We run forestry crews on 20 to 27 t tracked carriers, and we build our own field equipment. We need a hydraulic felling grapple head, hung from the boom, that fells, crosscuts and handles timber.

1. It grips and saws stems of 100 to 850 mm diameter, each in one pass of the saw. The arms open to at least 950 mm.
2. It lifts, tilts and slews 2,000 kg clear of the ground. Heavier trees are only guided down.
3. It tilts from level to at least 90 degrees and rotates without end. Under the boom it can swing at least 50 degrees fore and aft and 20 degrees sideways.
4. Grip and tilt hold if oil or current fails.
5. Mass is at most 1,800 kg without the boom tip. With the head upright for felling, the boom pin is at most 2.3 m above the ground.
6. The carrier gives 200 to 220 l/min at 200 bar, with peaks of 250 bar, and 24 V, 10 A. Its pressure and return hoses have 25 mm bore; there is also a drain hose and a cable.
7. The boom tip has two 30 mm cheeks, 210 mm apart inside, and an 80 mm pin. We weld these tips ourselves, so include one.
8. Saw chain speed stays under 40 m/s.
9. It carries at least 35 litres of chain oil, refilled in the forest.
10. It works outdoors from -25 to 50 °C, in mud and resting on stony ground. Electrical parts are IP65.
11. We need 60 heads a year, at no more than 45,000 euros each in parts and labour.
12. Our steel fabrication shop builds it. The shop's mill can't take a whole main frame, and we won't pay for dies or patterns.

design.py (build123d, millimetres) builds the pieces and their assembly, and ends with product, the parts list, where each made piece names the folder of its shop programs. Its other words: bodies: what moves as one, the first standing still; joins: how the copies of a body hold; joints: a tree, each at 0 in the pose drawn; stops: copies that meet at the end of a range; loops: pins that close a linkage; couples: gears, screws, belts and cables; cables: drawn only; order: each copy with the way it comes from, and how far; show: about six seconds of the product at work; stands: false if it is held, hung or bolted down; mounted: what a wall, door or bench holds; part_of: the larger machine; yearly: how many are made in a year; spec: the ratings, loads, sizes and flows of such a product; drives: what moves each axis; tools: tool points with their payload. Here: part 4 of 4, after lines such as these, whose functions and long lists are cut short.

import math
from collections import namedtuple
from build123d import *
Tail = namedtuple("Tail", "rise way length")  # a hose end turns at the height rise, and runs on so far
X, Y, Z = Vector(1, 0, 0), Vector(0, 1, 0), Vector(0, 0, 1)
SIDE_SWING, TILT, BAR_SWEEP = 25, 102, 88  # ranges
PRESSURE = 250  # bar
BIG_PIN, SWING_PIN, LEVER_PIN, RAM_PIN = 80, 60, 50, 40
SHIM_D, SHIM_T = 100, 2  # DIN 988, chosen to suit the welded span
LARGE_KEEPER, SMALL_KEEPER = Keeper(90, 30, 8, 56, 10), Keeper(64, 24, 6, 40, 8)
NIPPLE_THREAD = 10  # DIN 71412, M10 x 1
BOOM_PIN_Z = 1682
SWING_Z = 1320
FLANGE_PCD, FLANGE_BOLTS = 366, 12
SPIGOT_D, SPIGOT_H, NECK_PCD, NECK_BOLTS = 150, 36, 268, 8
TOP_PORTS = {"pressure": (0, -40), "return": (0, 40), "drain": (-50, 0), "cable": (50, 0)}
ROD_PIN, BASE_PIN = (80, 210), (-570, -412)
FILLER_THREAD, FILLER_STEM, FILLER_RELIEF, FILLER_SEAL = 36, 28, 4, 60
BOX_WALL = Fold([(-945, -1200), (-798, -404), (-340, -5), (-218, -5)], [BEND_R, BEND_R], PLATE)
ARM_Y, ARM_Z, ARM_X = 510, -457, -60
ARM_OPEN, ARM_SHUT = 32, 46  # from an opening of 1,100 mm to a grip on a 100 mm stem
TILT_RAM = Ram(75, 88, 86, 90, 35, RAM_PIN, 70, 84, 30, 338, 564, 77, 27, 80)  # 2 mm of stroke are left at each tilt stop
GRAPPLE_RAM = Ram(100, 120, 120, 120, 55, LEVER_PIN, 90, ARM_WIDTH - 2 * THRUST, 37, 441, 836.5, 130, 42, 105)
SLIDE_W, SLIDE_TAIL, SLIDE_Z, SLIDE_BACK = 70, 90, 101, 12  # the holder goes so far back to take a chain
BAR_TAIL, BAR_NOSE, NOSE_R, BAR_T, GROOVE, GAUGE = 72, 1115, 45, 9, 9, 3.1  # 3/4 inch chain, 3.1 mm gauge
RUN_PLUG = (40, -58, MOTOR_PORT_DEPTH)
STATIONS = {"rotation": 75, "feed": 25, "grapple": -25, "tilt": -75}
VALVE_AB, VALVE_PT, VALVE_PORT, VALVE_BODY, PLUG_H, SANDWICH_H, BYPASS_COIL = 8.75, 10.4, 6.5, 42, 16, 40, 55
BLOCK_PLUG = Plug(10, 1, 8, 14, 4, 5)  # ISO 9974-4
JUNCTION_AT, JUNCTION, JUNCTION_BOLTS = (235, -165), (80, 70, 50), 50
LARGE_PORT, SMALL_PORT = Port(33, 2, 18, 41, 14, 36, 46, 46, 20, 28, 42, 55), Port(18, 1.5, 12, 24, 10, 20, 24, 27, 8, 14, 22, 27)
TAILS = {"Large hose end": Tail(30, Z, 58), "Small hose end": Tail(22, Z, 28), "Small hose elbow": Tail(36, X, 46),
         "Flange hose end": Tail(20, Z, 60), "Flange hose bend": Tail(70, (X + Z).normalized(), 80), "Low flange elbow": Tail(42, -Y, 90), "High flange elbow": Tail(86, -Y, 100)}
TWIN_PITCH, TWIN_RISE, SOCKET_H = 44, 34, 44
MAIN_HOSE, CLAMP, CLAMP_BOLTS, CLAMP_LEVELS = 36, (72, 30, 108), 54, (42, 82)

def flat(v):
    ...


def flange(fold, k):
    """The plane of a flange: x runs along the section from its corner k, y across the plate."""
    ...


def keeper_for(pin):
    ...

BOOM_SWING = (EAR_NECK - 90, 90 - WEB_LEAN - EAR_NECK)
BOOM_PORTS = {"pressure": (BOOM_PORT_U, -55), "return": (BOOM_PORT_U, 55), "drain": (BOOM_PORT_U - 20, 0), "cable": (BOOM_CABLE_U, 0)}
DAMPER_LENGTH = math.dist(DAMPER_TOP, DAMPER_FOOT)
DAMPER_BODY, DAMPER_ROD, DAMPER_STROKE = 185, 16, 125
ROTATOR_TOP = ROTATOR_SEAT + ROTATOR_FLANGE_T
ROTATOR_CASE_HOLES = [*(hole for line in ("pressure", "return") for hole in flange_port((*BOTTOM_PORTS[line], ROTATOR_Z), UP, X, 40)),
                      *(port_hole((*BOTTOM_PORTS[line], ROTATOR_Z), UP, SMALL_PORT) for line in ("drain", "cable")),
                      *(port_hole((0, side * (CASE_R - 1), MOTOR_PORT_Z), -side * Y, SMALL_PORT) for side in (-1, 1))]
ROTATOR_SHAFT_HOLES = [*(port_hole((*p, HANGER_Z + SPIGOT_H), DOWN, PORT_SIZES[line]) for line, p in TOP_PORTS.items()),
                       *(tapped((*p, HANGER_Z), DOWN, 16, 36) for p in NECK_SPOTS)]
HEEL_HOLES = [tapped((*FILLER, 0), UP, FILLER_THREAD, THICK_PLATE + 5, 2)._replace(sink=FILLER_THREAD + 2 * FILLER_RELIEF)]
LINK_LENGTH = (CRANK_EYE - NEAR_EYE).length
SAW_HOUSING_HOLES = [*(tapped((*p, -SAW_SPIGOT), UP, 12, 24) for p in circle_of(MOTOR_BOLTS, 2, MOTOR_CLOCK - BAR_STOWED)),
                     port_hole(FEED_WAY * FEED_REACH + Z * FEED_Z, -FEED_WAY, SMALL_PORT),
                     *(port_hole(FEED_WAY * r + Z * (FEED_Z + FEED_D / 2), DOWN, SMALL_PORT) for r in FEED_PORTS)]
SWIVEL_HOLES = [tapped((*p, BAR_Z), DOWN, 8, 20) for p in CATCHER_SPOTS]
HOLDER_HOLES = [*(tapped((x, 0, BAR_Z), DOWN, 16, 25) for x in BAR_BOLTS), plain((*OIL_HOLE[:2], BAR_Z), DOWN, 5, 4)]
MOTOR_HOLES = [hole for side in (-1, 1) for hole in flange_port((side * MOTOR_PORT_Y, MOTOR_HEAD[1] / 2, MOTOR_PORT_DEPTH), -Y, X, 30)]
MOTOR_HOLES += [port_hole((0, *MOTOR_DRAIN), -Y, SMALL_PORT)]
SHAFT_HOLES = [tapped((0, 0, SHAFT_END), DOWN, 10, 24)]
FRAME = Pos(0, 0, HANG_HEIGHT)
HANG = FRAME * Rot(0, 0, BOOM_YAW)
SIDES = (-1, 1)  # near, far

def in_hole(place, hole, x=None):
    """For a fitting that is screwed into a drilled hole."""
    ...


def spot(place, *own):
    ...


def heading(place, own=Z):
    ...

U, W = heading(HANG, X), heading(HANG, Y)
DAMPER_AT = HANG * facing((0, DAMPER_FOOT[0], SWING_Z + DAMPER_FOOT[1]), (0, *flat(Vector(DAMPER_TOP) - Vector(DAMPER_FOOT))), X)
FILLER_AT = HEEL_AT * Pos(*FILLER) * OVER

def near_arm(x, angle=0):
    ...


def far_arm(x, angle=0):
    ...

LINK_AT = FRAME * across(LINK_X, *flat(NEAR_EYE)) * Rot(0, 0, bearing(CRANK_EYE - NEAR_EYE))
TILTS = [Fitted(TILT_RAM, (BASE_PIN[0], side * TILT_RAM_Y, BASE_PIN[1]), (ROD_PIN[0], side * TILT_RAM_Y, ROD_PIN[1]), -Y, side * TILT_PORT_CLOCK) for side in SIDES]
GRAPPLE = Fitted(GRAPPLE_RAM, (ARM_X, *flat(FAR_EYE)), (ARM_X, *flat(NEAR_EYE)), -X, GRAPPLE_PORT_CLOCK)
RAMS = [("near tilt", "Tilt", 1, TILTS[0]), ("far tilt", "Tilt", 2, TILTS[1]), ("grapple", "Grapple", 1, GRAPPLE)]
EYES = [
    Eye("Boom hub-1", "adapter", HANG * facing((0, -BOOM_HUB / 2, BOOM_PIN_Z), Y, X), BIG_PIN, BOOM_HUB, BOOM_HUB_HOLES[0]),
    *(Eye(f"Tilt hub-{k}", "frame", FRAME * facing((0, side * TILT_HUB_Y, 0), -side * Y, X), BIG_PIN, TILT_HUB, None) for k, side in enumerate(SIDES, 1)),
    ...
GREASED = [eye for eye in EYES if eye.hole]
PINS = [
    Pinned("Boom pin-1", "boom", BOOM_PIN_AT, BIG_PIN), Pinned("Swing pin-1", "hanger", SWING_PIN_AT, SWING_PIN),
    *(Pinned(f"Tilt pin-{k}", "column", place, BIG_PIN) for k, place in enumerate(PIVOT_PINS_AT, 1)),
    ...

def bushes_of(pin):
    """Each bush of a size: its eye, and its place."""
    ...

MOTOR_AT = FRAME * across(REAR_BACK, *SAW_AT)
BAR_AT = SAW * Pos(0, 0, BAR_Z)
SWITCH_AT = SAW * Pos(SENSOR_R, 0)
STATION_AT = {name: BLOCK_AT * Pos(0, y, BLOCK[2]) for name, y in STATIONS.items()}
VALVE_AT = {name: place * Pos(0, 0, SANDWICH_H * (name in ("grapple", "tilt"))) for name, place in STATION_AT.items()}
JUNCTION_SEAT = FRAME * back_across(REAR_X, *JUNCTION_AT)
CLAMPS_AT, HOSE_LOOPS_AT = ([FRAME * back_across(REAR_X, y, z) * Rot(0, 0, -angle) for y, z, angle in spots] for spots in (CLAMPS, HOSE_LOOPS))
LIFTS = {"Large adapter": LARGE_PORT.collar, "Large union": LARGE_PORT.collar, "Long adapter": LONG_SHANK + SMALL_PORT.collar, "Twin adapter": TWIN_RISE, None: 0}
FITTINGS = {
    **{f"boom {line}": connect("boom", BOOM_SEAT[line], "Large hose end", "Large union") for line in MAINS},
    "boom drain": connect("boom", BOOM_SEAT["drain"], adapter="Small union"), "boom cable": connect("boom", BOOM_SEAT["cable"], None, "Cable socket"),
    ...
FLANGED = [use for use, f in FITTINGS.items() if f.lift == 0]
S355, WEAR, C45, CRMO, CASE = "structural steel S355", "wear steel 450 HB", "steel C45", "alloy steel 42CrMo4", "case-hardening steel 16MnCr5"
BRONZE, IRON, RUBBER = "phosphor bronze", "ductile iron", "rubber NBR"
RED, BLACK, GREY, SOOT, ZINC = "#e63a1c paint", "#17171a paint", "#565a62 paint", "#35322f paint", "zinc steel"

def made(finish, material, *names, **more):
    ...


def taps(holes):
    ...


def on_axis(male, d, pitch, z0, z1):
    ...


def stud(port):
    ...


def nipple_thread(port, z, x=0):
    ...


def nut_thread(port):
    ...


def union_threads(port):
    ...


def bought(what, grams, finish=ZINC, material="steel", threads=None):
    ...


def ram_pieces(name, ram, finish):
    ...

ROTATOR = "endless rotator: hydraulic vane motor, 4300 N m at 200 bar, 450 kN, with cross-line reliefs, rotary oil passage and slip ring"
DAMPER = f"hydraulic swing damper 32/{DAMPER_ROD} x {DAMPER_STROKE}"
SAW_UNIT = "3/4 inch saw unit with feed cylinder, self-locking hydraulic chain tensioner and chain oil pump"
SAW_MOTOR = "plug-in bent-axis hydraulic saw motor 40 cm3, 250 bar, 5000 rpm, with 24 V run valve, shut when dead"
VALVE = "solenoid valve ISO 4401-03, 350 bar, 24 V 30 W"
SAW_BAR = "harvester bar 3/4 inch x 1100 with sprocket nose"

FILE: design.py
# Class 10.9 or 12.9. All but the bar bolts and the screws of valves and hose flanges go in with thread lock, which also seals the drain cover's.
STANDARD = {"Hanger screw": "ISO4017 M16x70", "Flag pin screw": "ISO10642 M12x50", "Side plate bolt": "ISO4017 M20x55", "Dowel": "ISO2338 8x24", "E-clip": "DIN6799 12",
            "Rotator bolt": "ISO4017 M20x80", "Cover screw": "ISO4762 M6x16", "Hatch screw": "ISO10642 M8x20", "Keel screw": "ISO10642 M12x35", "Pin cap screw": "ISO10642 M10x30",
            "Large keeper bolt, thread lock": "ISO4017 M10x25", "Small keeper bolt, thread lock": "ISO4017 M8x20", "Saw screw": "ISO4762 M12x35", "Motor screw": "ISO4762 M12x35",
            "Sprocket bolt, thread lock": "ISO4017 M10x25", "Bar bolt": "ISO4017 M16x45", "Catcher screw": "ISO4762 M8x35", "Block screw": "ISO4762 M10x35",
            "Valve screw": "ISO4762 M5x50", "Stack screw": "ISO4762 M5x90", "Junction screw": "ISO4762 M6x16", "Flange screw": "ISO4762 M10x30", "Clamp bolt": "ISO4017 M8x120"}
PIECES = {
    **made(GREY, S355, "Fork plate", "Boom stop", "Back web", "Front web", "Boom cap"),
    **made(SOOT, S355, "Adapter base", "Adapter ear", "Boom hub", "Hose guide", "Swing lug", "Swing stop", "Damper lug", "Hanger plate", "Hanger lug", "Bolted lug", "Side plate"),
    **made(BLACK, S355, "Column flange", "Column tube", "Column pad", "Foot top", "Cheek", "Inner cheek", "Foot front", "Foot back", "Tilt stop", "Rod boss", "Lug bridge", "Rod lug"),
    **made(RED, S355, "Front bulkhead", "Front boss", "Bed", "Drain side", "Tank side", "Front deck", "Gusset", "Spine rib", "Cross tube", "Base lug", "Heel pad", "Top deck", "Hood",
           "Tilt ear", "Tilt hub", "Rear bulkhead", "Rear boss", "Box wall", "Inner wall", "Box tip", "Box roof", "Far wall", "Sole web", "Bar limiter", "Keel ledge", "Hose loop",
           "Front knee", "Rear knee", "Arm hub", "Link eye"),
    **made(RED, WEAR, "Sole", "Saw hatch", "Keel"),
    **made(RED, WEAR, "Arm side", "Arm back", "Arm face", "Arm lever", "Keeper lever", "Tine side", "Tine back", "Tine face", "Timing crank", "Double lever", "Timing link"),
    **made(RED, WEAR, "Stem rest", threads=taps(HEEL_HOLES)),
    **made("chrome", CRMO, "Boom pin", "Swing pin", "Flag pin", "Tilt pin", "Arm pin", "Lever pin", "Cylinder pin", "Timing pin", "Tilt cylinder pin"),
    **made("bronze", BRONZE, "Bush 60", "Bush 40"),
    **made("blackened steel", CASE, "Bush 80", "Bush 50"),  # they bear the timing link's force when one arm alone pins a stem
    **made(ZINC, S355, "Large keeper", "Small keeper", "Pin cap", "Bar clamp", "Chain catcher", "Valve block"),
    **made(ZINC, C45, "Damper pin"),
    **made(ZINC, S355, "Filler cap", threads=on_axis(True, FILLER_THREAD, 2, -FILLER_RELIEF, -FILLER_STEM)),
    **made("blackened steel", S355, "Drain cover"),
    **made("black rubber", RUBBER, "Filler gasket", "Drain gasket"),
    **ram_pieces("Tilt", TILT_RAM, BLACK), **ram_pieces("Grapple", GRAPPLE_RAM, RED),
    # The rotator comes built, and weighs 190 kg with its bearings.
    "Rotator case": bought(ROTATOR, 125800, BLACK, threads=taps(ROTATOR_CASE_HOLES)), "Rotator shaft": bought(ROTATOR, 51400, BLACK, threads=taps(ROTATOR_SHAFT_HOLES)),
    "Rotator bearing inner ring": bought(ROTATOR, 4300, "steel"), "Rotator bearing outer ring": bought(ROTATOR, 2100, "steel"),
    "Damper body": bought(DAMPER, 1300, BLACK), "Damper rod": bought(DAMPER, 450, "chrome"),
    "Saw housing": bought(SAW_UNIT, 19000, BLACK, threads=taps(SAW_HOUSING_HOLES)), "Saw swivel": bought(SAW_UNIT, 12000, BLACK, threads=taps(SWIVEL_HOLES)),
    "Bar holder": bought(SAW_UNIT, 2600, "steel", threads=taps(HOLDER_HOLES)),
    "Saw motor": bought(SAW_MOTOR, 13500, BLACK, threads=taps(MOTOR_HOLES)), "Motor shaft": bought(SAW_MOTOR, 1800, "steel", threads=taps(SHAFT_HOLES)),
    "Saw bar": bought(SAW_BAR, 7200, "#2a2d31 paint"), "Nose wheel": bought(SAW_BAR, 80, "steel"),
    "Saw chain": bought("harvester saw chain, 3/4 inch pitch, 3.1 mm gauge", 1900, "steel"),
    "Drive sprocket": bought("rim sprocket 3/4 inch, 10 teeth, keyed bore 30", 950, "blackened steel"),
    "Sprocket washer": bought("shaft end washer 11 x 44 x 4", 45),
    "Bar home switch": bought("inductive proximity switch M18 x 1, 8 mm range, 24 V, PNP", 110, "stainless steel", "stainless steel", on_axis(True, 18, 1, 0, -45)),
    "Rotation valve": bought(f"4/3 {VALVE}, shut centre, 2 mm inlet orifice", 1950, BLACK),
    "Float valve": bought(f"4/3 {VALVE}, A and B to tank at centre, 3.5 mm inlet orifice", 1950, BLACK),
    "Feed valve": bought(f"4/2 {VALVE}, spring return, 0.8 mm inlet orifice", 1450, BLACK),
    "Check valve": bought("load-holding sandwich valve ISO 4401-03: pilot check with 280 bar shock relief", 900, BLACK),
    "Counterbalance valve": bought("sandwich valve ISO 4401-03: two counterbalance valves with 280 bar shock relief and make-up checks, and a 24 V 30 W bypass to tank, shut when dead", 1700, BLACK),
    "Junction box": bought("junction box IP67 with terminals and cable glands", 420, "dark grey paint", "aluminium"),
    "Large union": bought("bulkhead union ISO 8434-1, 25 S", 380, threads=union_threads(LARGE_PORT)),
    "Small union": bought("bulkhead union ISO 8434-1, 12 S", 130, threads=union_threads(SMALL_PORT)),
    **{f"{size} lock nut": bought(f"bulkhead lock nut M{port.nipple} x {port.pitch}", grams, threads=on_axis(False, port.nipple, port.pitch, 0, port.collar - 4))
       for size, port, grams in (("Large", LARGE_PORT, 60), ("Small", SMALL_PORT, 15))},
    "Large adapter": bought("stud adapter ISO 8434-1, 25 S to M33 x 2", 270, threads=stud(LARGE_PORT) + nipple_thread(LARGE_PORT, LARGE_PORT.collar)),
    "Small adapter": bought("stud adapter ISO 8434-1, 12 S to M18 x 1.5", 70, threads=stud(SMALL_PORT) + nipple_thread(SMALL_PORT, SMALL_PORT.collar)),
    "Long adapter": bought("long stud adapter ISO 8434-1, 12 S to M18 x 1.5", 130, threads=stud(SMALL_PORT) + nipple_thread(SMALL_PORT, LIFTS["Long adapter"])),
    "Twin adapter": bought("adjustable Y adapter, twice 12 S to M18 x 1.5", 300, threads=stud(SMALL_PORT) + nipple_thread(SMALL_PORT, TWIN_RISE) + nipple_thread(SMALL_PORT, TWIN_RISE, TWIN_PITCH)),
    "Port stud": bought("weld-on stud ISO 8434-1, 12 S", 40, "steel", threads=nipple_thread(SMALL_PORT, SMALL_PORT.collar)),
    "Large hose end": bought("swaged hose end DN25 with swivel nut, 25 S", 560, threads=nut_thread(LARGE_PORT)),
    # The small tails suit their hoses, DN6 to DN12; all are drawn as DN10
    "Small hose end": bought("swaged hose end DN10 with swivel nut, 12 S", 110, threads=nut_thread(SMALL_PORT)),
    "Small hose elbow": bought("swaged hose elbow DN10 with swivel nut, 12 S", 140, threads=nut_thread(SMALL_PORT)),
    **{name: bought(f"swaged hose end DN25 with ISO 6162-1 flange and O-ring, {shape}", grams) for name, shape, grams in (
        ("Flange hose end", "straight", 800), ("Flange hose bend", "45 degrees", 950), ("Low flange elbow", "90 degrees", 900), ("High flange elbow", "90 degrees, long drop", 1050))},
    "Hose clamp": bought(f"stacking hose clamp DIN 3015, twice {MAIN_HOSE}, with cover plate", 260, "black plastic", "PP"),
    "Shim": bought(f"shim ring DIN 988, {BIG_PIN} x {SHIM_D}, 0.5 to 4 thick to suit", 44, "steel"),
    "Cable socket": bought("keyed 12-pole plug and socket IP67, M18 x 1.5", 70, "black plastic", "brass", stud(SMALL_PORT)),
    "Block plug": bought("screw plug ISO 9974-4 with NBR seal, M10 x 1, 400 bar", 8, threads=stud(BLOCK_PLUG)),
    "Breather": bought("tank breather with inlet check valve and 0.35 bar relief valve, M18 x 1.5", 60, threads=stud(SMALL_PORT)),
    **{name: bought("grease nipple DIN 71412 A, M10 x 1", 8, threads=on_axis(True, NIPPLE_THREAD, 1, 0, -5.5)) for name in ("Grease nipple", "Pin nipple")},
    **{name: {"bought": size, "finish": ZINC} for name, size in STANDARD.items()},
}


# ================================================================ weldments and order of assembly

def of(name, *numbers):
    return [f"{name}-{k}" for k in numbers]


def first(name, count, after=0):
    return of(name, *range(after + 1, after + count + 1))


def xyz(v):
    return [round(c, 9) + 0.0 for c in Vector(v)]


def put(copies, way=None, travel=300, **more):
    copies = [copies] if isinstance(copies, str) else copies
    return {"put": copies, **({"from": xyz(Vector(way).normalized()), "travel": travel} if way else {}), **more}


def led(copies, *moves):
    return put(copies, path=[xyz(move) for move in moves])


def group(name, *steps):
    return {"group": name, "steps": list(steps)}


# Each row: the copy, the way it comes from, and the copies that it is welded to.
# Lugs and bosses come with finished bores; the jig holds each set in line on a ground mandrel, with spacers between.
# Fillets have a 6 mm throat; link eyes, rod eyes and cylinder bases are welded through, the tank tight all round.
# The lug bridges' bevels are filled under their fillets. No bead is drawn
WELDED = {
    "boom": [("Fork plate-1", None), *((copy, W, "Fork plate-1") for copy in first("Boom stop", 2)),
             ("Back web-1", W, "Fork plate-1", "Boom stop-1"), ("Front web-1", W, "Fork plate-1", "Boom stop-2"), ("Fork plate-2", W, "Back web-1", "Front web-1", *first("Boom stop", 2)),
             ("Boom cap-1", Z, *first("Fork plate", 2), "Back web-1", "Front web-1")],
    "adapter": [("Adapter base-1", None), ("Hose guide-1", -U, "Adapter base-1"), *((ear, Z, "Adapter base-1", "Hose guide-1") for ear in first("Adapter ear", 2)),
                ("Boom hub-1", -W, *first("Adapter ear", 2)),
                *((copy, -Z, "Adapter base-1") for copy in (*first("Swing lug", 2), *first("Swing stop", 2), *first("Damper lug", 2)))],
    "hanger": [("Hanger plate-1", None), *((copy, Z, "Hanger plate-1") for copy in (*first("Hanger lug", 3), "Bolted lug-1", *of("Damper lug", 3, 4)))],
    "column": [("Foot top-1", None), *((copy, -Z, "Foot top-1") for copy in first("Cheek", 2)),
               ("Foot front-1", -X, "Foot top-1", *first("Cheek", 2)), ("Foot back-1", X, "Foot top-1", *first("Cheek", 2)),
               *((copy, -Z, "Foot top-1", "Foot front-1", "Foot back-1") for copy in first("Inner cheek", 2)), *((f"Tilt stop-{k}", X, "Foot back-1", f"Cheek-{k}") for k in (1, 2)),
               *((f"{name}-{k}", side * Y, f"{seat}-{k}") for name, seat in (("Lug bridge", "Cheek"), ("Rod boss", "Cheek"), ("Rod lug", "Lug bridge")) for k, side in enumerate(SIDES, 1)),
               ("Column tube-1", Z, "Foot top-1")],
    "frame": [("Front bulkhead-1", None), *((copy, X, "Front bulkhead-1") for copy in first("Front boss", 2)), ("Bed-1", -X, "Front bulkhead-1"),
              *((copy, -X, "Bed-1", "Front bulkhead-1") for copy in ("Drain side-1", "Tank side-1")), ("Front deck-1", Z, "Drain side-1", "Tank side-1", "Front bulkhead-1"),
              ("Gusset-1", -Y, "Drain side-1", "Front bulkhead-1"), ("Gusset-2", Y, "Tank side-1", "Front bulkhead-1"),
              *((copy, Z, "Front deck-1", "Front bulkhead-1") for copy in first("Spine rib", 2)), ("Cross tube-1", -Y, *first("Spine rib", 2)),
              *((copy, Z, "Front deck-1") for copy in first("Base lug", 2)),
              ("Stem rest-1", -X, "Bed-1", "Front deck-1", "Drain side-1", "Tank side-1", *first("Spine rib", 2), *first("Gusset", 2)), ("Heel pad-1", Z, "Stem rest-1", *first("Spine rib", 2)),
              ("Top deck-1", Z, "Front bulkhead-1"), ("Rear bulkhead-1", X, "Top deck-1"), *((copy, X, "Rear bulkhead-1") for copy in first("Rear boss", 2)),
              *((copy, -Z, "Top deck-1", f"{end} bulkhead-1") for end in ("Front", "Rear") for copy in first(f"{end} knee", 2)),
              *((copy, Z, "Top deck-1", "Rear bulkhead-1") for copy in first("Hood", 2)),
              *((copy, Z, "Top deck-1", "Front bulkhead-1", "Rear bulkhead-1") for copy in first("Tilt ear", 2)),
              ("Keel ledge-1", -Z, "Front bulkhead-1"), *((copy, -Z, "Rear bulkhead-1") for copy in ("Keel ledge-2", *first("Hose loop", 2))),
              *((copy, X, "Rear bulkhead-1") for copy in ("Bar limiter-1", "Sole web-1")),
              ("Inner wall-1", -X - Z, "Rear bulkhead-1"), ("Box wall-1", X, "Rear bulkhead-1"), ("Box tip-1", -Z, "Box wall-1", "Rear bulkhead-1"),
              ("Box roof-1", -X - Z, "Box wall-1", "Inner wall-1", "Box tip-1"), ("Far wall-1", X, "Rear bulkhead-1"), ("Sole-1", X, "Box wall-1", "Box tip-1", "Far wall-1", "Sole web-1")],
    "near arm": [("Arm hub-1", None), ("Arm side-1", -X, "Arm hub-1"), ("Arm back-1", X, "Arm side-1", "Arm hub-1"), ("Arm face-1", X, "Arm side-1", "Arm hub-1"),
                 ("Arm side-2", X, "Arm hub-1", "Arm back-1", "Arm face-1"), ("Keeper lever-1", X, "Arm hub-1", "Arm side-2"),
                 ("Arm lever-2", -X, "Arm hub-1", "Arm side-1"), ("Arm lever-1", -X, "Arm hub-1")],
    "far arm": [("Arm hub-2", None), ("Double lever-1", -X, "Arm hub-2"), ("Tine side-2", -X, "Arm hub-2", "Double lever-1"),
                ("Tine face-1", -X, "Tine side-2", "Arm hub-2"), ("Tine back-1", -X, "Tine side-2", "Arm hub-2"),
                ("Tine side-1", -X, "Arm hub-2", "Tine back-1", "Tine face-1"), ("Timing crank-1", -X, "Arm hub-2", "Tine side-1"), ("Keeper lever-2", X, "Arm hub-2"),
                ("Tine side-3", X, "Arm hub-2", "Keeper lever-2"), ("Tine face-2", X, "Tine side-3", "Arm hub-2"), ("Tine back-2", X, "Tine side-3", "Arm hub-2"),
                ("Tine side-4", X, "Arm hub-2", "Tine back-2", "Tine face-2")],
    "timing link": [("Timing link-1", None), *((copy, X, "Timing link-1") for copy in first("Link eye", 2))],
}
for n, (use, name, k, ram) in enumerate(RAMS):
    out = heading(ram.at)
    WELDED[f"{use} barrel"] = [(f"{name} barrel-{k}", None), (f"{name} base-{k}", -out, f"{name} barrel-{k}"), (f"{name} eye-{2 * k - 1}", -out, f"{name} base-{k}"),
                               *((copy, heading(ram.barrel, Y), f"{name} barrel-{k}") for copy in first("Port stud", 2, 2 * n))]
    WELDED[f"{use} rod"] = [(f"{name} rod-{k}", None), (f"{name} eye-{2 * k}", out, f"{name} rod-{k}")]
# These are welded to their piece first, and have their fits cut while the whole still goes on the machine.
WELDED_FIRST = {"Column tube-1": [("Column flange-1", Z, "Column tube-1"), ("Column pad-1", -X, "Column tube-1")],
                **{f"Tilt ear-{k}": [(f"Tilt hub-{k}", -side * Y, f"Tilt ear-{k}")] for k, side in enumerate(SIDES, 1)}}
SEAMS = {body: [row for main in rows for row in (main, *WELDED_FIRST.get(main[0], []))] for body, rows in WELDED.items()}


def bushes_in(eye):
    return [f"Bush {eye.pin}-{k}" for k, (seat, _) in enumerate(bushes_of(eye.pin), 1) if seat is eye]


def nipples_in(eye):
    return [f"Grease nipple-{k}" for k, seat in enumerate(GREASED, 1) if seat is eye]


def keeper_on(pin):
    """A pin's keeper and its two bolts."""
    size = keeper_for(pin.pin)
    name, n = "Large keeper" if size == LARGE_KEEPER else "Small keeper", [p for p in PINS if keeper_for(p.pin) == size].index(pin)
    return f"{name}-{n + 1}", *first(f"{name} bolt, thread lock", 2, 2 * n)


def numbered(use, part):
    """The copy of a connection's adapter or hose end, as a list; it is empty if there is none."""
    name = getattr(FITTINGS[use], part)
    return [f"{name}-{k}" for k, other in enumerate((u for u, f in FITTINGS.items() if name and getattr(f, part) == name), 1) if other == use]


def flange_screws(use):
    return first("Flange screw", 4, 4 * FLANGED.index(use)) if use in FLANGED else []


def screwed_on(use):
    return [copy for copy in (*numbered(use, "adapter"), *numbered(use, "end")) if not copy.startswith("Port stud")]


def weld_up(body):
    """Welds a link, presses its bushes in and fits its nipples."""
    steps = []
    for copy, way, *_ in WELDED[body]:
        if copy in WELDED_FIRST:
            steps += [group(copy.lower(), put(copy), *(put(row[0], row[1], 300) for row in WELDED_FIRST[copy])), put(f"@{copy.lower()}", way, 700)]
        else:
            steps += [put(copy, way, 700)]
    for eye in (e for e in EYES if e.body == body):
        steps += [put(bush, side * heading(eye.place), 70) for bush, side in zip(bushes_in(eye), SIDES)]
        steps += [put(copy, heading(in_hole(eye.place, eye.hole)), 40) for copy in nipples_in(eye)]
    return steps


def lock(copy, *moves):
    """Slides a pin's keeper into its slot, and bolts it down."""
    pin = next(p for p in PINS if p.copy == copy)
    keeper, *bolts = keeper_on(pin)
    out = heading(pin.place)
    return [led(keeper, heading(pin.place, X) * 14, *(moves or [out * 60])), led(bolts, *moves) if moves else put(bolts, out, 60)]


def pin_in(copy, travel=350):
    return [put(copy, heading(next(p for p in PINS if p.copy == copy).place), travel), *lock(copy)]


def fit(*uses, away=()):
    """Each adapter, its hose end, and the screws of a flange; away leads on to where there is room."""
    steps = []
    for use in uses:
        out = heading(FITTINGS[use].port)
        for copies in filter(None, (*([copy] for copy in screwed_on(use)), flange_screws(use))):
            steps += [led(copies, out * 34, *away) if away else put(copies, out, 90)]
    return steps


def fit_bend(use):
    """Two of a bent flange's screws are slid in under its ferrule."""
    port, screws = FITTINGS[use].port, flange_screws(use)
    return [put(screwed_on(use), heading(port), 90), put(screws[:2], heading(port), 90), led(screws[2:], heading(port) * 34, heading(port, X) * 90)]


def gland_seals(name, k):
    return [f"{name} {seal}-{k}" for seal in ("rod seal", "rod guide ring", "wiper", "back-up ring", "O-ring")]


def piston_seals(name, k):
    return [*first(f"{name} rod back-up ring", 2, 2 * (k - 1)), *(f"{name} {seal}-{k}" for seal in ("rod O-ring", "piston seal", "piston guide ring"))]


def build_ram(use, name, k, ram):
    """Piston and gland go on with thread lock."""
    out = heading(ram.at)
    rod_steps = group(f"{use} rod", *weld_up(f"{use} rod"), put(f"@{use} gland", -out, ram.ram.closed), put(f"@{use} piston", -out, 150))
    gland_steps, piston_steps = ([put(f"{name} {part}-{k}"), *(put(seal, in_place="opened") for seal in seals(name, k))] for part, seals in (("gland", gland_seals), ("piston", piston_seals)))
    return [group(f"{use} gland", *gland_steps), group(f"{use} piston", *piston_steps), rod_steps,
            group(f"{use} cylinder", *weld_up(f"{use} barrel"), put(f"@{use} rod", out, ram.ram.closed), *fit(f"{use} base side", f"{use} rod side"))]


VALVES = ["Rotation valve-1", *first("Float valve", 2), "Feed valve-1"]
SANDWICHES = ["Check valve-1", "Counterbalance valve-1"]
INNER_RINGS, OUTER_RINGS = first("Rotator bearing inner ring", 2), first("Rotator bearing outer ring", 2)
LOCK_NUTS = [*first("Large lock nut", 2), "Small lock nut-1"]
LONG_OPENING_WAY = Vector(0, *flat(flange(BOX_WALL, 1).z_dir)) * -1
ORDER = [
    *weld_up("frame"),
    put("Filler gasket-1", heading(FILLER_AT), 60), put("Filler cap-1", heading(FILLER_AT), 80),
    put("Drain gasket-1", -Y, 100), put("Drain cover-1", -Y, 100), put(first("Cover screw", 6), -Y, 100),
    put("Breather-1", X, 60), put("Junction box-1", -X, 100), put(first("Junction screw", 2), -X, 100), *fit("oil tank"),
    group("valves", put("Valve block-1"), put(first("Block plug", 4), -Y, 30), put(first("Block plug", 4, 4), Y, 30),
          *fit_bend("block pressure"), *fit_bend("block return"), *fit("saw pressure", "saw return"),
          *fit(*(f"{station} {line}" for station in STATIONS for line in "AB"), "tilt A across", "tilt B across"),
          put(SANDWICHES, -X, 100), put(VALVES, -X, 100), put([*first("Valve screw", 8), *first("Stack screw", 8)], -X, 120)),
    led("@valves", -X * 70, -Z * 700), led(first("Block screw", 4), X * 45, -Z * 550),
    *(led(copies, -X * 130, Y * 150 - Z * 120, -Z * 600) for copies in (first("Hose clamp", 2), first("Clamp bolt", 4))),

    *(step for ram in RAMS for step in build_ram(*ram)),
    *(group(body, *weld_up(body)) for body in ("far arm", "timing link")),
    group("grapple", *weld_up("near arm"), put("@timing link", Z, 400), put("@grapple cylinder", Z, 400), *pin_in("Lever pin-1"),
          put("@far arm", Y, 600), *pin_in("Cylinder pin-1"), *pin_in("Timing pin-1")),
    led("@grapple", Y * 80 - Z * 30, -Z * 1100), led(first("Shim", 4), Y * 100 - Z * 250),
    *(step for k in (1, 2) for step in (
        group(f"arm pin {k}", put(f"Arm pin-{k}"), put(f"Pin cap-{k}", -X, 50), put(first("Pin cap screw", 7, 7 * (k - 1)), -X, 50)), put(f"@arm pin {k}", -X, 600))),
    *lock("Arm pin-1", X * 60, LONG_OPENING_WAY * 400), *lock("Arm pin-2"),
    put("Keel-1", -Z, 200), put(first("Keel screw", 4), -Z, 100),

    put("Bar home switch-1", X, 300),
    group("saw", put(["Saw housing-1", "Saw swivel-1", "Bar holder-1"]), put(["Saw motor-1", "Motor shaft-1"], -X, 200), put(first("Motor screw", 2), -X, 150),
          *fit("feed cylinder B", "feed cylinder A"), put(numbered("motor drain", "adapter"), Z, 60)),
    put("@saw", X, 400), put(first("Saw screw", 6), X, 250),
    *fit("motor pressure", "motor return", away=[Z * 200, X * 25 + Z * 240]), put(numbered("motor drain", "end"), Z, 500), *fit("oil pump"),
    put("Drive sprocket-1", X, 100), put("Sprocket washer-1", X, 100), put("Sprocket bolt, thread lock-1", X, 100),
    led(["Saw bar-1", "Nose wheel-1"], X * 20, Y * 150 - Z * 150, -Z * 1000), put("Saw chain-1", in_place="wound"),  # the endless chain is laid round the bar
    put("Bar clamp-1", X, 100), put(first("Bar bolt", 2), X, 100), put("Chain catcher-1", X, 100), put(first("Catcher screw", 2), X, 100),
    put("Saw hatch-1", X, 100), put(first("Hatch screw", 6), X, 100),

    group("column", *weld_up("column")), put("@column", Z, 400), put(of("Shim", 5, 6), -X, 200),
    *(step for k, side in enumerate(SIDES, 1) for step in (*pin_in(f"Tilt pin-{k}", 200), put(f"Pin nipple-{k}", side * Y, 40))),
    *(put(f"@{side} tilt cylinder", Z - X, 400) for side in ("near", "far")), *(step for copy in first("Tilt cylinder pin", 4) for step in pin_in(copy, 200)),
    group("rotator", put(["Rotator case-1", "Rotator shaft-1", *INNER_RINGS, *OUTER_RINGS]), *fit(*(f"{end} {line}" for end in ("bottom", "top") for line in TOP_PORTS))),
    put("@rotator", Z, 450), put(first("Rotator bolt", FLANGE_BOLTS), Z, 120), *fit("rotator A", "rotator B"),

    group("hanger", *weld_up("hanger")), put("@hanger", Z, 250), put(first("Hanger screw", NECK_BOLTS), Z, 300),
    group("adapter", *weld_up("adapter")), put("@adapter", Z, 300), *pin_in("Swing pin-1", 200),
    group("side plate", put("Flag pin-1"), put("Dowel-1", U, 40), put("Side plate-1", U, 60), put("Flag pin screw-1", U, 80)),
    put("@side plate", U, 200), put(first("Side plate bolt", 6), U, 100),
    led(["Damper body-1", "Damper rod-1"], Z * 18, W * 300), led("Damper pin-1", U * 60, W * 200), put("Damper pin-2", U, 150), put(first("E-clip", 2), -W, 30),
    group("boom stub", *weld_up("boom"), *fit(*(f"boom {line}" for line in BOOM_PORTS)), put(LOCK_NUTS, Z, 60)), put("@boom stub", Z, 300), *pin_in("Boom pin-1"),
]

# ================================================================ what moves as one

BOLTED = {
    "boom": LOCK_NUTS,
    "adapter": ["Damper pin-1", "E-clip-1"],
    "hanger": ["Rotator shaft-1", *INNER_RINGS, *first("Hanger screw", NECK_BOLTS), "Side plate-1", "Flag pin-1", "Dowel-1", "Flag pin screw-1", *first("Side plate bolt", 6), "Damper pin-2", "E-clip-2"],
    "damper body": ["Damper body-1"], "damper rod": ["Damper rod-1"],
    "column": ["Rotator case-1", *OUTER_RINGS, *first("Rotator bolt", FLANGE_BOLTS), *first("Pin nipple", 2), *of("Shim", 5, 6)],
    "frame": ["Breather-1", "Filler gasket-1", "Filler cap-1", "Drain gasket-1", "Drain cover-1", *first("Cover screw", 6), "Saw hatch-1", *first("Hatch screw", 6), "Keel-1", *first("Keel screw", 4),
              *first("Pin cap", 2), *first("Pin cap screw", 14), "Saw housing-1", *first("Saw screw", 6), "Saw motor-1", *first("Motor screw", 2), "Bar home switch-1", *first("Shim", 4),
              "Valve block-1", *first("Block plug", 8), *first("Block screw", 4), *SANDWICHES, *VALVES, *first("Valve screw", 8), *first("Stack screw", 8), "Junction box-1", *first("Junction screw", 2),
              *first("Hose clamp", 2), *first("Clamp bolt", 4)],
    **{f"{use} barrel": [f"{name} gland-{k}", *gland_seals(name, k)] for use, name, k, _ in RAMS},
    **{f"{use} rod": [f"{name} piston-{k}", *piston_seals(name, k)] for use, name, k, _ in RAMS},
    "swivel": ["Saw swivel-1", "Saw chain-1", "Chain catcher-1", *first("Catcher screw", 2)], "bar": ["Bar holder-1", "Saw bar-1", "Bar clamp-1", *first("Bar bolt", 2)],
    "sprocket": ["Motor shaft-1", "Drive sprocket-1", "Sprocket washer-1", "Sprocket bolt, thread lock-1"], "nose wheel": ["Nose wheel-1"],
}
BODIES = {body: [*(row[0] for row in SEAMS.get(body, [])), *BOLTED.get(body, []),
                 *(copy for eye in EYES if eye.body == body for copy in (*bushes_in(eye), *nipples_in(eye))),
                 *(copy for p in PINS if p.body == body for copy in (p.copy, *keeper_on(p))),
                 *(copy for use, f in FITTINGS.items() if f.body == body for copy in (*screwed_on(use), *flange_screws(use)))] for body in {**BOLTED, **WELDED}}
JOINS = [*([copy, seat, "weld"] for rows in SEAMS.values() for copy, _, *seats in rows for seat in seats),
         *([bush, eye.copy, "press"] for eye in EYES for bush in bushes_in(eye))]


def hinge(name, base, moves, at, axis, **more):
    return {"name": name, "type": "hinge", "on": base, "moves": moves, "at": xyz(at), "axis": xyz(axis), **more}


def slide(name, base, moves, place, reach, **more):
    return {"name": name, "type": "slide", "on": base, "moves": moves, "at": xyz(place.position), "axis": xyz(heading(place)), "range": [round(r, 1) for r in reach], **more}


def at_rest(count):
    """The axes above a joint stand still while it runs."""
    return dict.fromkeys(("boom swing", "side swing", "rotation", "tilt")[:count], 0)


def ram_joints(use, ram, base, after, reach):
    return [hinge(f"{use} base", base, f"{use} barrel", ram.at.position, heading(ram.at, X)), slide(f"{use} stroke", f"{use} barrel", f"{use} rod", ram.at, reach, after=after)]


def stop(joint, at, *copies):
    return {"joint": joint, "at": at, "between": list(copies)}


def loop(a, b, at, axis):
    return {"between": [a, b], "at": xyz(at), "axis": xyz(axis)}


TILT_REACH = ((Vector(BASE_PIN).rotate(Axis.Z, -TILT) - Vector(ROD_PIN)).length - TILTS[0].length, 0)
GRAPPLE_REACH = [GRAPPLE_RAM.closed + stroke - GRAPPLE.length for stroke in (0, GRAPPLE_RAM.stroke)]
JOINTS = [
    hinge("boom swing", "boom", "adapter", spot(HANG, 0, 0, BOOM_PIN_Z), W, range=list(BOOM_SWING), holds_by="load"),
    hinge("side swing", "adapter", "hanger", spot(HANG, 0, 0, SWING_Z), U, range=[-SIDE_SWING, SIDE_SWING], holds_by="load", after=at_rest(1)),
    hinge("damper foot", "hanger", "damper body", DAMPER_AT.position, U), slide("damper stroke", "damper body", "damper rod", DAMPER_AT, (-DAMPER_STROKE / 2, DAMPER_STROKE / 2), after=at_rest(1)),
    hinge("rotation", "hanger", "column", spot(FRAME, 0, 0, ROTATOR_TOP), Z),
    # Tilt and grip are kept by oil that the counterbalance and check valves trap
    hinge("tilt", "column", "frame", FRAME.position, Y, range=[0, TILT], holds_by=["Tilt piston seal-1", "Tilt barrel-1"], after=at_rest(3)),
    *ram_joints("near tilt", TILTS[0], "frame", at_rest(3), TILT_REACH), *ram_joints("far tilt", TILTS[1], "frame", at_rest(3), TILT_REACH),
    hinge("grapple", "frame", "near arm", near_arm(ARM_X).position, X, range=[-ARM_OPEN, ARM_SHUT], holds_by=["Grapple piston seal-1", "Grapple barrel-1"], after=at_rest(4)),
    hinge("far arm", "frame", "far arm", far_arm(ARM_X).position, -X),
    hinge("timing link", "near arm", "timing link", LINK_AT.position, X), *ram_joints("grapple", GRAPPLE, "far arm", at_rest(4), GRAPPLE_REACH),
    hinge("bar feed", "frame", "swivel", BAR_AT.position, -X, range=[0, BAR_SWEEP]),
    slide("chain tension", "swivel", "bar", BAR_AT * Rot(0, 90, 0), (-SLIDE_BACK, 0), holds_by=["Bar holder-1", "Saw swivel-1"]),
    hinge("chain drive", "frame", "sprocket", BAR_AT.position, -X),
    hinge("nose wheel", "bar", "nose wheel", spot(BAR_AT, BAR_NOSE, 0, 0), -X),
]
LOOPS = [loop("damper rod", "adapter", spot(DAMPER_AT, 0, 0, DAMPER_LENGTH), U), loop("timing link", "far arm", spot(LINK_AT, LINK_LENGTH, 0, 0), X),
         *(loop(f"{use} rod", "near arm" if ram is GRAPPLE else "column", spot(ram.at, 0, 0, ram.length), heading(ram.at, X)) for use, _, _, ram in RAMS)]


# ================================================================ hoses and wiring

def mouth(use):
    """Where a hose or cable leaves its fitting: body, point and direction."""
    f = FITTINGS[use]
    tail = TAILS.get(f.end, Tail(SOCKET_H - f.lift, Z, 0))
    return f.body, spot(f.port, *(Z * (f.lift + tail.rise) + tail.way * tail.length)), heading(f.port, tail.way)


def gland_mouth(x, y, z, way):
    return "frame", spot(JUNCTION_SEAT, x, y, z), heading(JUNCTION_SEAT, way)


def box_gland(x, z=38):
    return gland_mouth(x, -JUNCTION[1] / 2, z, -Y)


def plug_mouth(station):
    return "frame", spot(VALVE_AT[station], -42, 0, VALVE_BODY + PLUG_H / 2), Y


def via(body, *points):
    return [(body, spot(HANG if body in ("boom", "adapter") else FRAME, *point), None) for point in points]


def clamped(n, level):
    """Straight through a hose clamp."""
    return [("frame", spot(CLAMPS_AT[n], 0, side * CLAMP[1] / 2, CLAMP_LEVELS[level]), heading(CLAMPS_AT[n], Y)) for side in SIDES]


def line(d, start, stations, end, finish="black rubber"):
    """A hose or cable from mouth to mouth; at each free station it halves the angle between its neighbours."""
    points = [start[1], *(at for _, at, _ in stations), end[1]]
    ways = [(b - a).normalized() + (c - b).normalized() for a, b, c in zip(points, points[1:], points[2:])]
    through = [start, *((body, at, way if held is None else held) for (body, at, held), way in zip(stations, ways)), (*end[:2], -end[2])]
    return {"d": d, "finish": finish, "through": [[body, xyz(at), xyz(way.normalized())] for body, at, way in through]}


def wrapped(d, start, end, hose):
    """A hose, and the spiral wrap that it wears between two of its stations."""
    return hose, {"d": d, "finish": "black plastic", "through": hose["through"][start:end + 1]}


# Oil: 220 l/min at 200 to 250 bar from the carrier, through the rotator's rotary passage to the valve block's galleries.
#   Four solenoid valves serve rotation, tilt, bar feed and grapple; the galleries pass on to the saw motor's run valve.
#   The mains are compact spiral hose DN25, 350 bar, for a bend radius of 150; the other hoses are two-wire braid.
#   Under the tilt valve, counterbalance valves hold the frame at any angle and brake its way down; their reliefs take a falling tree's shock.
#   The tilt floats only while the bypass is powered, to follow a tree as it falls. A pilot check keeps the grip.
#   Chain oil runs from the tank to the saw unit's pump, and the motor's case drain back through the rotator.
# 24 V, 10 A from the carrier, fused there: boom socket, 12-core cable, slip ring, junction box.
#   Nine coils of 1.25 A on eight cores from the joystick, with a common return: two each for rotation, tilt and grapple, one for the bypass,
#   and feed and run valve together on the core of the hold-to-run saw button. One lead goes to each valve.
#   Bar home switch, 0.2 A, on the last three cores: the cab allows powered tilt and rotation only while the bar is home.
#   The cab's stop button and safety lever cut the 24 V and the pilot oil: the chain stops, and tilt and grip stay as they are.
CABLES = [
    # from the boom to the rotator's shaft, in loops that are long enough for the whole swing
    *wrapped(48, 1, 3, line(MAIN_HOSE, mouth("boom pressure"), via("boom", (-262, -56, 1962)) + via("adapter", (-386, -58, 1724), (-333, -53, 1604), (-55, -40, 1517),
         (2, -39, 1438)), mouth("top pressure"))),
    *wrapped(48, 1, 3, line(MAIN_HOSE, mouth("boom return"), via("boom", (-257, 56, 1980)) + via("adapter", (-418, 56, 1722), (-363, 49, 1596), (-72, 36, 1531),
         (-3, 37, 1449)), mouth("top return"))),
    *wrapped(42, 1, 4, line(20, mouth("boom drain"), via("boom", (-325, 0, 1972), (-490, 0, 1862)) + via("adapter", (-608, 0, 1687), (-520, 0, 1542), (-290, 0, 1546),
         (-124, 0, 1544), (-34, 0, 1451)), mouth("top drain"))),
    line(12, mouth("boom cable"), via("boom", (-249, 0, 1948)) + via("adapter", (-348, 0, 1740), (-249, 0, 1615), (-61, 0, 1531), (14, 0, 1439)), mouth("top cable")),
    # from the rotator down the column and across the tilt axis, between the two pins, where tilting bends them to a radius of about 200
    line(MAIN_HOSE, mouth("bottom pressure"), via("column", (10, -23, 420), (-50, -20, 299), (-66, -20, 166), (-8, -20, 46)), mouth("block pressure")),
    line(MAIN_HOSE, mouth("bottom return"), via("column", (10, 23, 420), (-50, 20, 299), (-66, 20, 166), (-8, 21, 46)), mouth("block return")),
    # to the saw motor, in clamps over the near arm's hub
    line(MAIN_HOSE, mouth("saw pressure"), clamped(0, 0) + via("frame", (142, -477, -303)) + clamped(1, 0) + via("frame", (149, -722, -373), (145, -780, -506)),
         mouth("motor pressure")),
    line(MAIN_HOSE, mouth("saw return"), via("frame", (117, -221, -478)) + clamped(0, 1) + via("frame", (103, -477, -303)) + clamped(1, 1) + via("frame", (110, -712, -369),
         (115, -758, -506)), mouth("motor return")),
    # between the valve block and the rotator's vane motor
    line(17, mouth("rotator A"), via("column", (-133, 152, 680), (-178, 66, 568), (-136, 25, 490), (-68, 46, 317)) + via("frame", (6, 48, -67), (28, 51, -101)),
         mouth("rotation A")),
    line(17, mouth("rotator B"), via("column", (-129, -150, 680), (-174, -63, 565), (-132, -24, 482), (-72, -46, 317)) + via("frame", (8, -49, -71), (26, -52, -101)),
         mouth("rotation B")),
    # case drain and control cable
    line(17, mouth("bottom drain"), via("column", (-23, -49, 278)) + via("frame", (55, -50, -59), (111, -53, -128), (143, -111, -220), (165, -290, -252), (173, -476, -296),
         (161, -629, -400), (136, -683, -564)), mouth("motor drain")),
    line(12, mouth("bottom cable"), via("column", (-26, 52, 280)) + via("frame", (77, 53, -54), (131, 59, -155), (165, 135, -265)), box_gland(28, 14)),
    # grapple cylinder: each hose rolls in a U as the barrel travels
    line(17, mouth("grapple A"), via("frame", (85, 227, -300), (13, 226, -244)) + via("grapple barrel", (-14, 47, -172)), mouth("grapple rod side")),
    line(17, mouth("grapple B"), via("frame", (85, -238, -296), (-5, -258, -239)) + via("grapple barrel", (-75, -77, -183), (-49, 168, -203)), mouth("grapple base side")),
    # tilt cylinders, wrapped where they pass the deck
    *wrapped(21, 3, 5, line(17, mouth("tilt A"), via("frame", (127, 273, -312), (52, 319, -167), (-101, 316, -190), (-189, 320, -181), (-249, 355, -180),
         (-399, 489, -278)) + via("far tilt barrel", (-440, 352, -309)), mouth("far tilt rod side"))),
    *wrapped(21, 3, 5, line(17, mouth("tilt B"), via("frame", (100, -282, -326), (33, -326, -244), (-59, -306, -206), (-161, -297, -199), (-281, -302, -200))
         + via("near tilt barrel", (-374, -300, -275)), mouth("near tilt base side"))),
    *wrapped(21, 6, 8, line(17, mouth("tilt A across"), via("frame", (71, 214, -430), (-10, 180, -489), (27, -154, -468), (57, -333, -342), (8, -355, -254),
         (-83, -328, -206), (-185, -321, -177), (-265, -408, -180), (-400, -475, -279)) + via("near tilt barrel", (-425, -342, -296)), mouth("near tilt rod side"))),
    *wrapped(21, 6, 8, line(17, mouth("tilt B across"), via("frame", (78, -214, -455), (1, -159, -522), (45, 157, -498), (78, 305, -369), (27, 303, -195), (-55, 286, -169),
         (-169, 296, -199), (-290, 299, -204)) + via("far tilt barrel", (-372, 308, -281)), mouth("far tilt base side"))),
    # bar feed and chain oil, over the keel and through the loops on the bulkhead
    line(14, mouth("feed A"), via("frame", (145, 190, -339), (149, 155, -446), (130, 38, -514), (126, -165, -520), (144, -331, -461), (162, -486, -372), (159, -588, -385),
         (152, -615, -405), (151, -644, -469), (232, -689, -578)), mouth("feed cylinder A")),
    line(14, mouth("feed B"), via("frame", (152, -290, -275), (172, -467, -316), (174, -613, -406), (169, -640, -491), (231, -660, -562)), mouth("feed cylinder B")),
    line(12, mouth("oil tank"), via("frame", (-197, -130, -540), (33, -147, -548), (123, -216, -527), (167, -356, -445), (171, -474, -387), (171, -555, -387),
         (161, -603, -412), (168, -625, -490), (213, -645, -556)), mouth("oil pump")),
    # valve coils, tilt bypass, bar home switch and run valve
    line(8, box_gland(32), via("frame", (57, 136, -253)), plug_mouth("rotation")),
    line(8, box_gland(16), via("frame", (120, 179, -259)), plug_mouth("feed")),
    line(8, box_gland(0), via("frame", (107, 205, -272), (9, 105, -316)), plug_mouth("grapple")),
    line(8, box_gland(-16), via("frame", (102, 229, -312), (5, 129, -366)), plug_mouth("tilt")),
    line(6, box_gland(-32), via("frame", (146, 218, -365), (127, 137, -435)), ("frame", spot(STATION_AT["tilt"], -18, -10 - BYPASS_COIL, SANDWICH_H / 2), Y)),
    line(6, gland_mouth(JUNCTION[0] / 2, 25, 14, X), via("frame", (176, 125, -103), (179, 0, -97), (176, -125, -102), (177, -210, -182), (179, -290, -272),
         (177, -482, -340), (178, -600, -414), (144, -602, -562), (95, -591, -754)), ("frame", spot(SWITCH_AT, 0, 0, -62), -X)),
    line(6, gland_mouth(JUNCTION[0] / 2, 25, 32, X), via("frame", (166, 124, -98), (173, 0, -87), (166, -125, -97), (154, -208, -172), (145, -290, -252), (164, -473, -310),
         (143, -608, -411), (127, -619, -564), (110, -602, -800), (106, -621, -966)), ("frame", spot(MOTOR_AT, *RUN_PLUG), Y)),
]


def inside(use):
    _, at, out = mouth(use)
    return xyz(at - out * 5)


def scene(seconds, rotation, tilt, grapple, feed=0, turns=0, swing=0):
    return {"move": {"boom swing": swing, "side swing": -swing, "rotation": rotation, "tilt": tilt, "grapple": grapple, "bar feed": feed, "chain drive": 360 * turns}, "seconds": seconds}


SHOW = [scene(1.5, 30, 90, -ARM_OPEN), scene(0.7, 30, 90, 10), scene(1.1, 30, 90, 10, BAR_SWEEP, 10), scene(0.6, 30, 90, 10, 0, 15),
        scene(1.1, 30, 0, 10, 0, 15, 6), scene(1, 0, 0, 0, 0, 15)]

product = {
    "name": "Directional felling grapple head",
    "yearly": 60,
    "pieces": PIECES,
    "bodies": BODIES,
    "joins": JOINS,
    "joints": JOINTS,
    "loops": LOOPS,
    "couples": [{"follows": "nose wheel", "drive": "chain drive", "between": ["Nose wheel-1", "Drive sprocket-1"], "belt": "Saw chain-1"}],
    "stops": [*(stop("boom swing", at, "Adapter ear-1", f"Boom stop-{k}") for k, at in enumerate(BOOM_SWING, 1)),
              stop("side swing", SIDE_SWING, "Side plate-1", "Swing stop-2"), stop("side swing", -SIDE_SWING, "Side plate-1", "Swing stop-1"),
              stop("tilt", 0, "Tilt ear-1", "Tilt stop-1"), stop("tilt", TILT, "Heel pad-1", "Column pad-1"),
              stop("grapple", -ARM_OPEN, "Grapple piston-1", "Grapple base-1"), stop("grapple", ARM_SHUT, "Grapple piston-1", "Grapple gland-1"),
              stop("bar feed", BAR_SWEEP, "Saw swivel-1", "Bar limiter-1")],
    # Rated at 200 bar, peak at 250.
    "drives": [{"joint": "rotation", "by": ["Rotator case-1", "Rotator shaft-1"], "rated": 4300, "peak": 5375, "speed": 69},
               {"joint": "near tilt stroke", "by": ["Tilt barrel-1", "Tilt piston-1"], "rated": 138000, "peak": 173000, "speed": 92},  # both cylinders, pulling on one valve, listed as one drive
               {"joint": "grapple stroke", "by": ["Grapple barrel-1", "Grapple piston-1"], "rated": 157000, "peak": 196000, "speed": 140},  # closing; it opens with 70% of that
               {"joint": "bar feed", "by": ["Saw housing-1", "Saw swivel-1"], "rated": 600, "peak": 750, "speed": 60},
               {"joint": "chain drive", "by": ["Saw motor-1", "Motor shaft-1"], "rated": 127, "peak": 159, "speed": 30000}],
    "tools": [{"on": "Front bulkhead-1", "at": xyz(spot(FRAME, ARM_X, 0, -900)), "payload_kg": 2000}],
    "cables": CABLES,
    "order": ORDER,
    "show": SHOW,
    "stands": False,
    "mounted": ["Boom cap-1"],
    "part_of": "tracked forestry carrier",
    "spec": {"grams": 1683000,
             "volts": 24, "ip": 65, "use": "vehicle, outdoor", "celsius": [-25, 50],  # the IP number is that of valves, plugs and junction box
             "flows": [{"of": "hydraulic oil", "bar": PRESSURE, "in": inside(f"block {use}"), "out": inside(f"saw {use}"), "bore": 18} for use in ("pressure", "return")],
             "loads": [{"in": copy, "bar": PRESSURE} for copy in (*first("Tilt barrel", 2), "Grapple barrel-1")]},
}
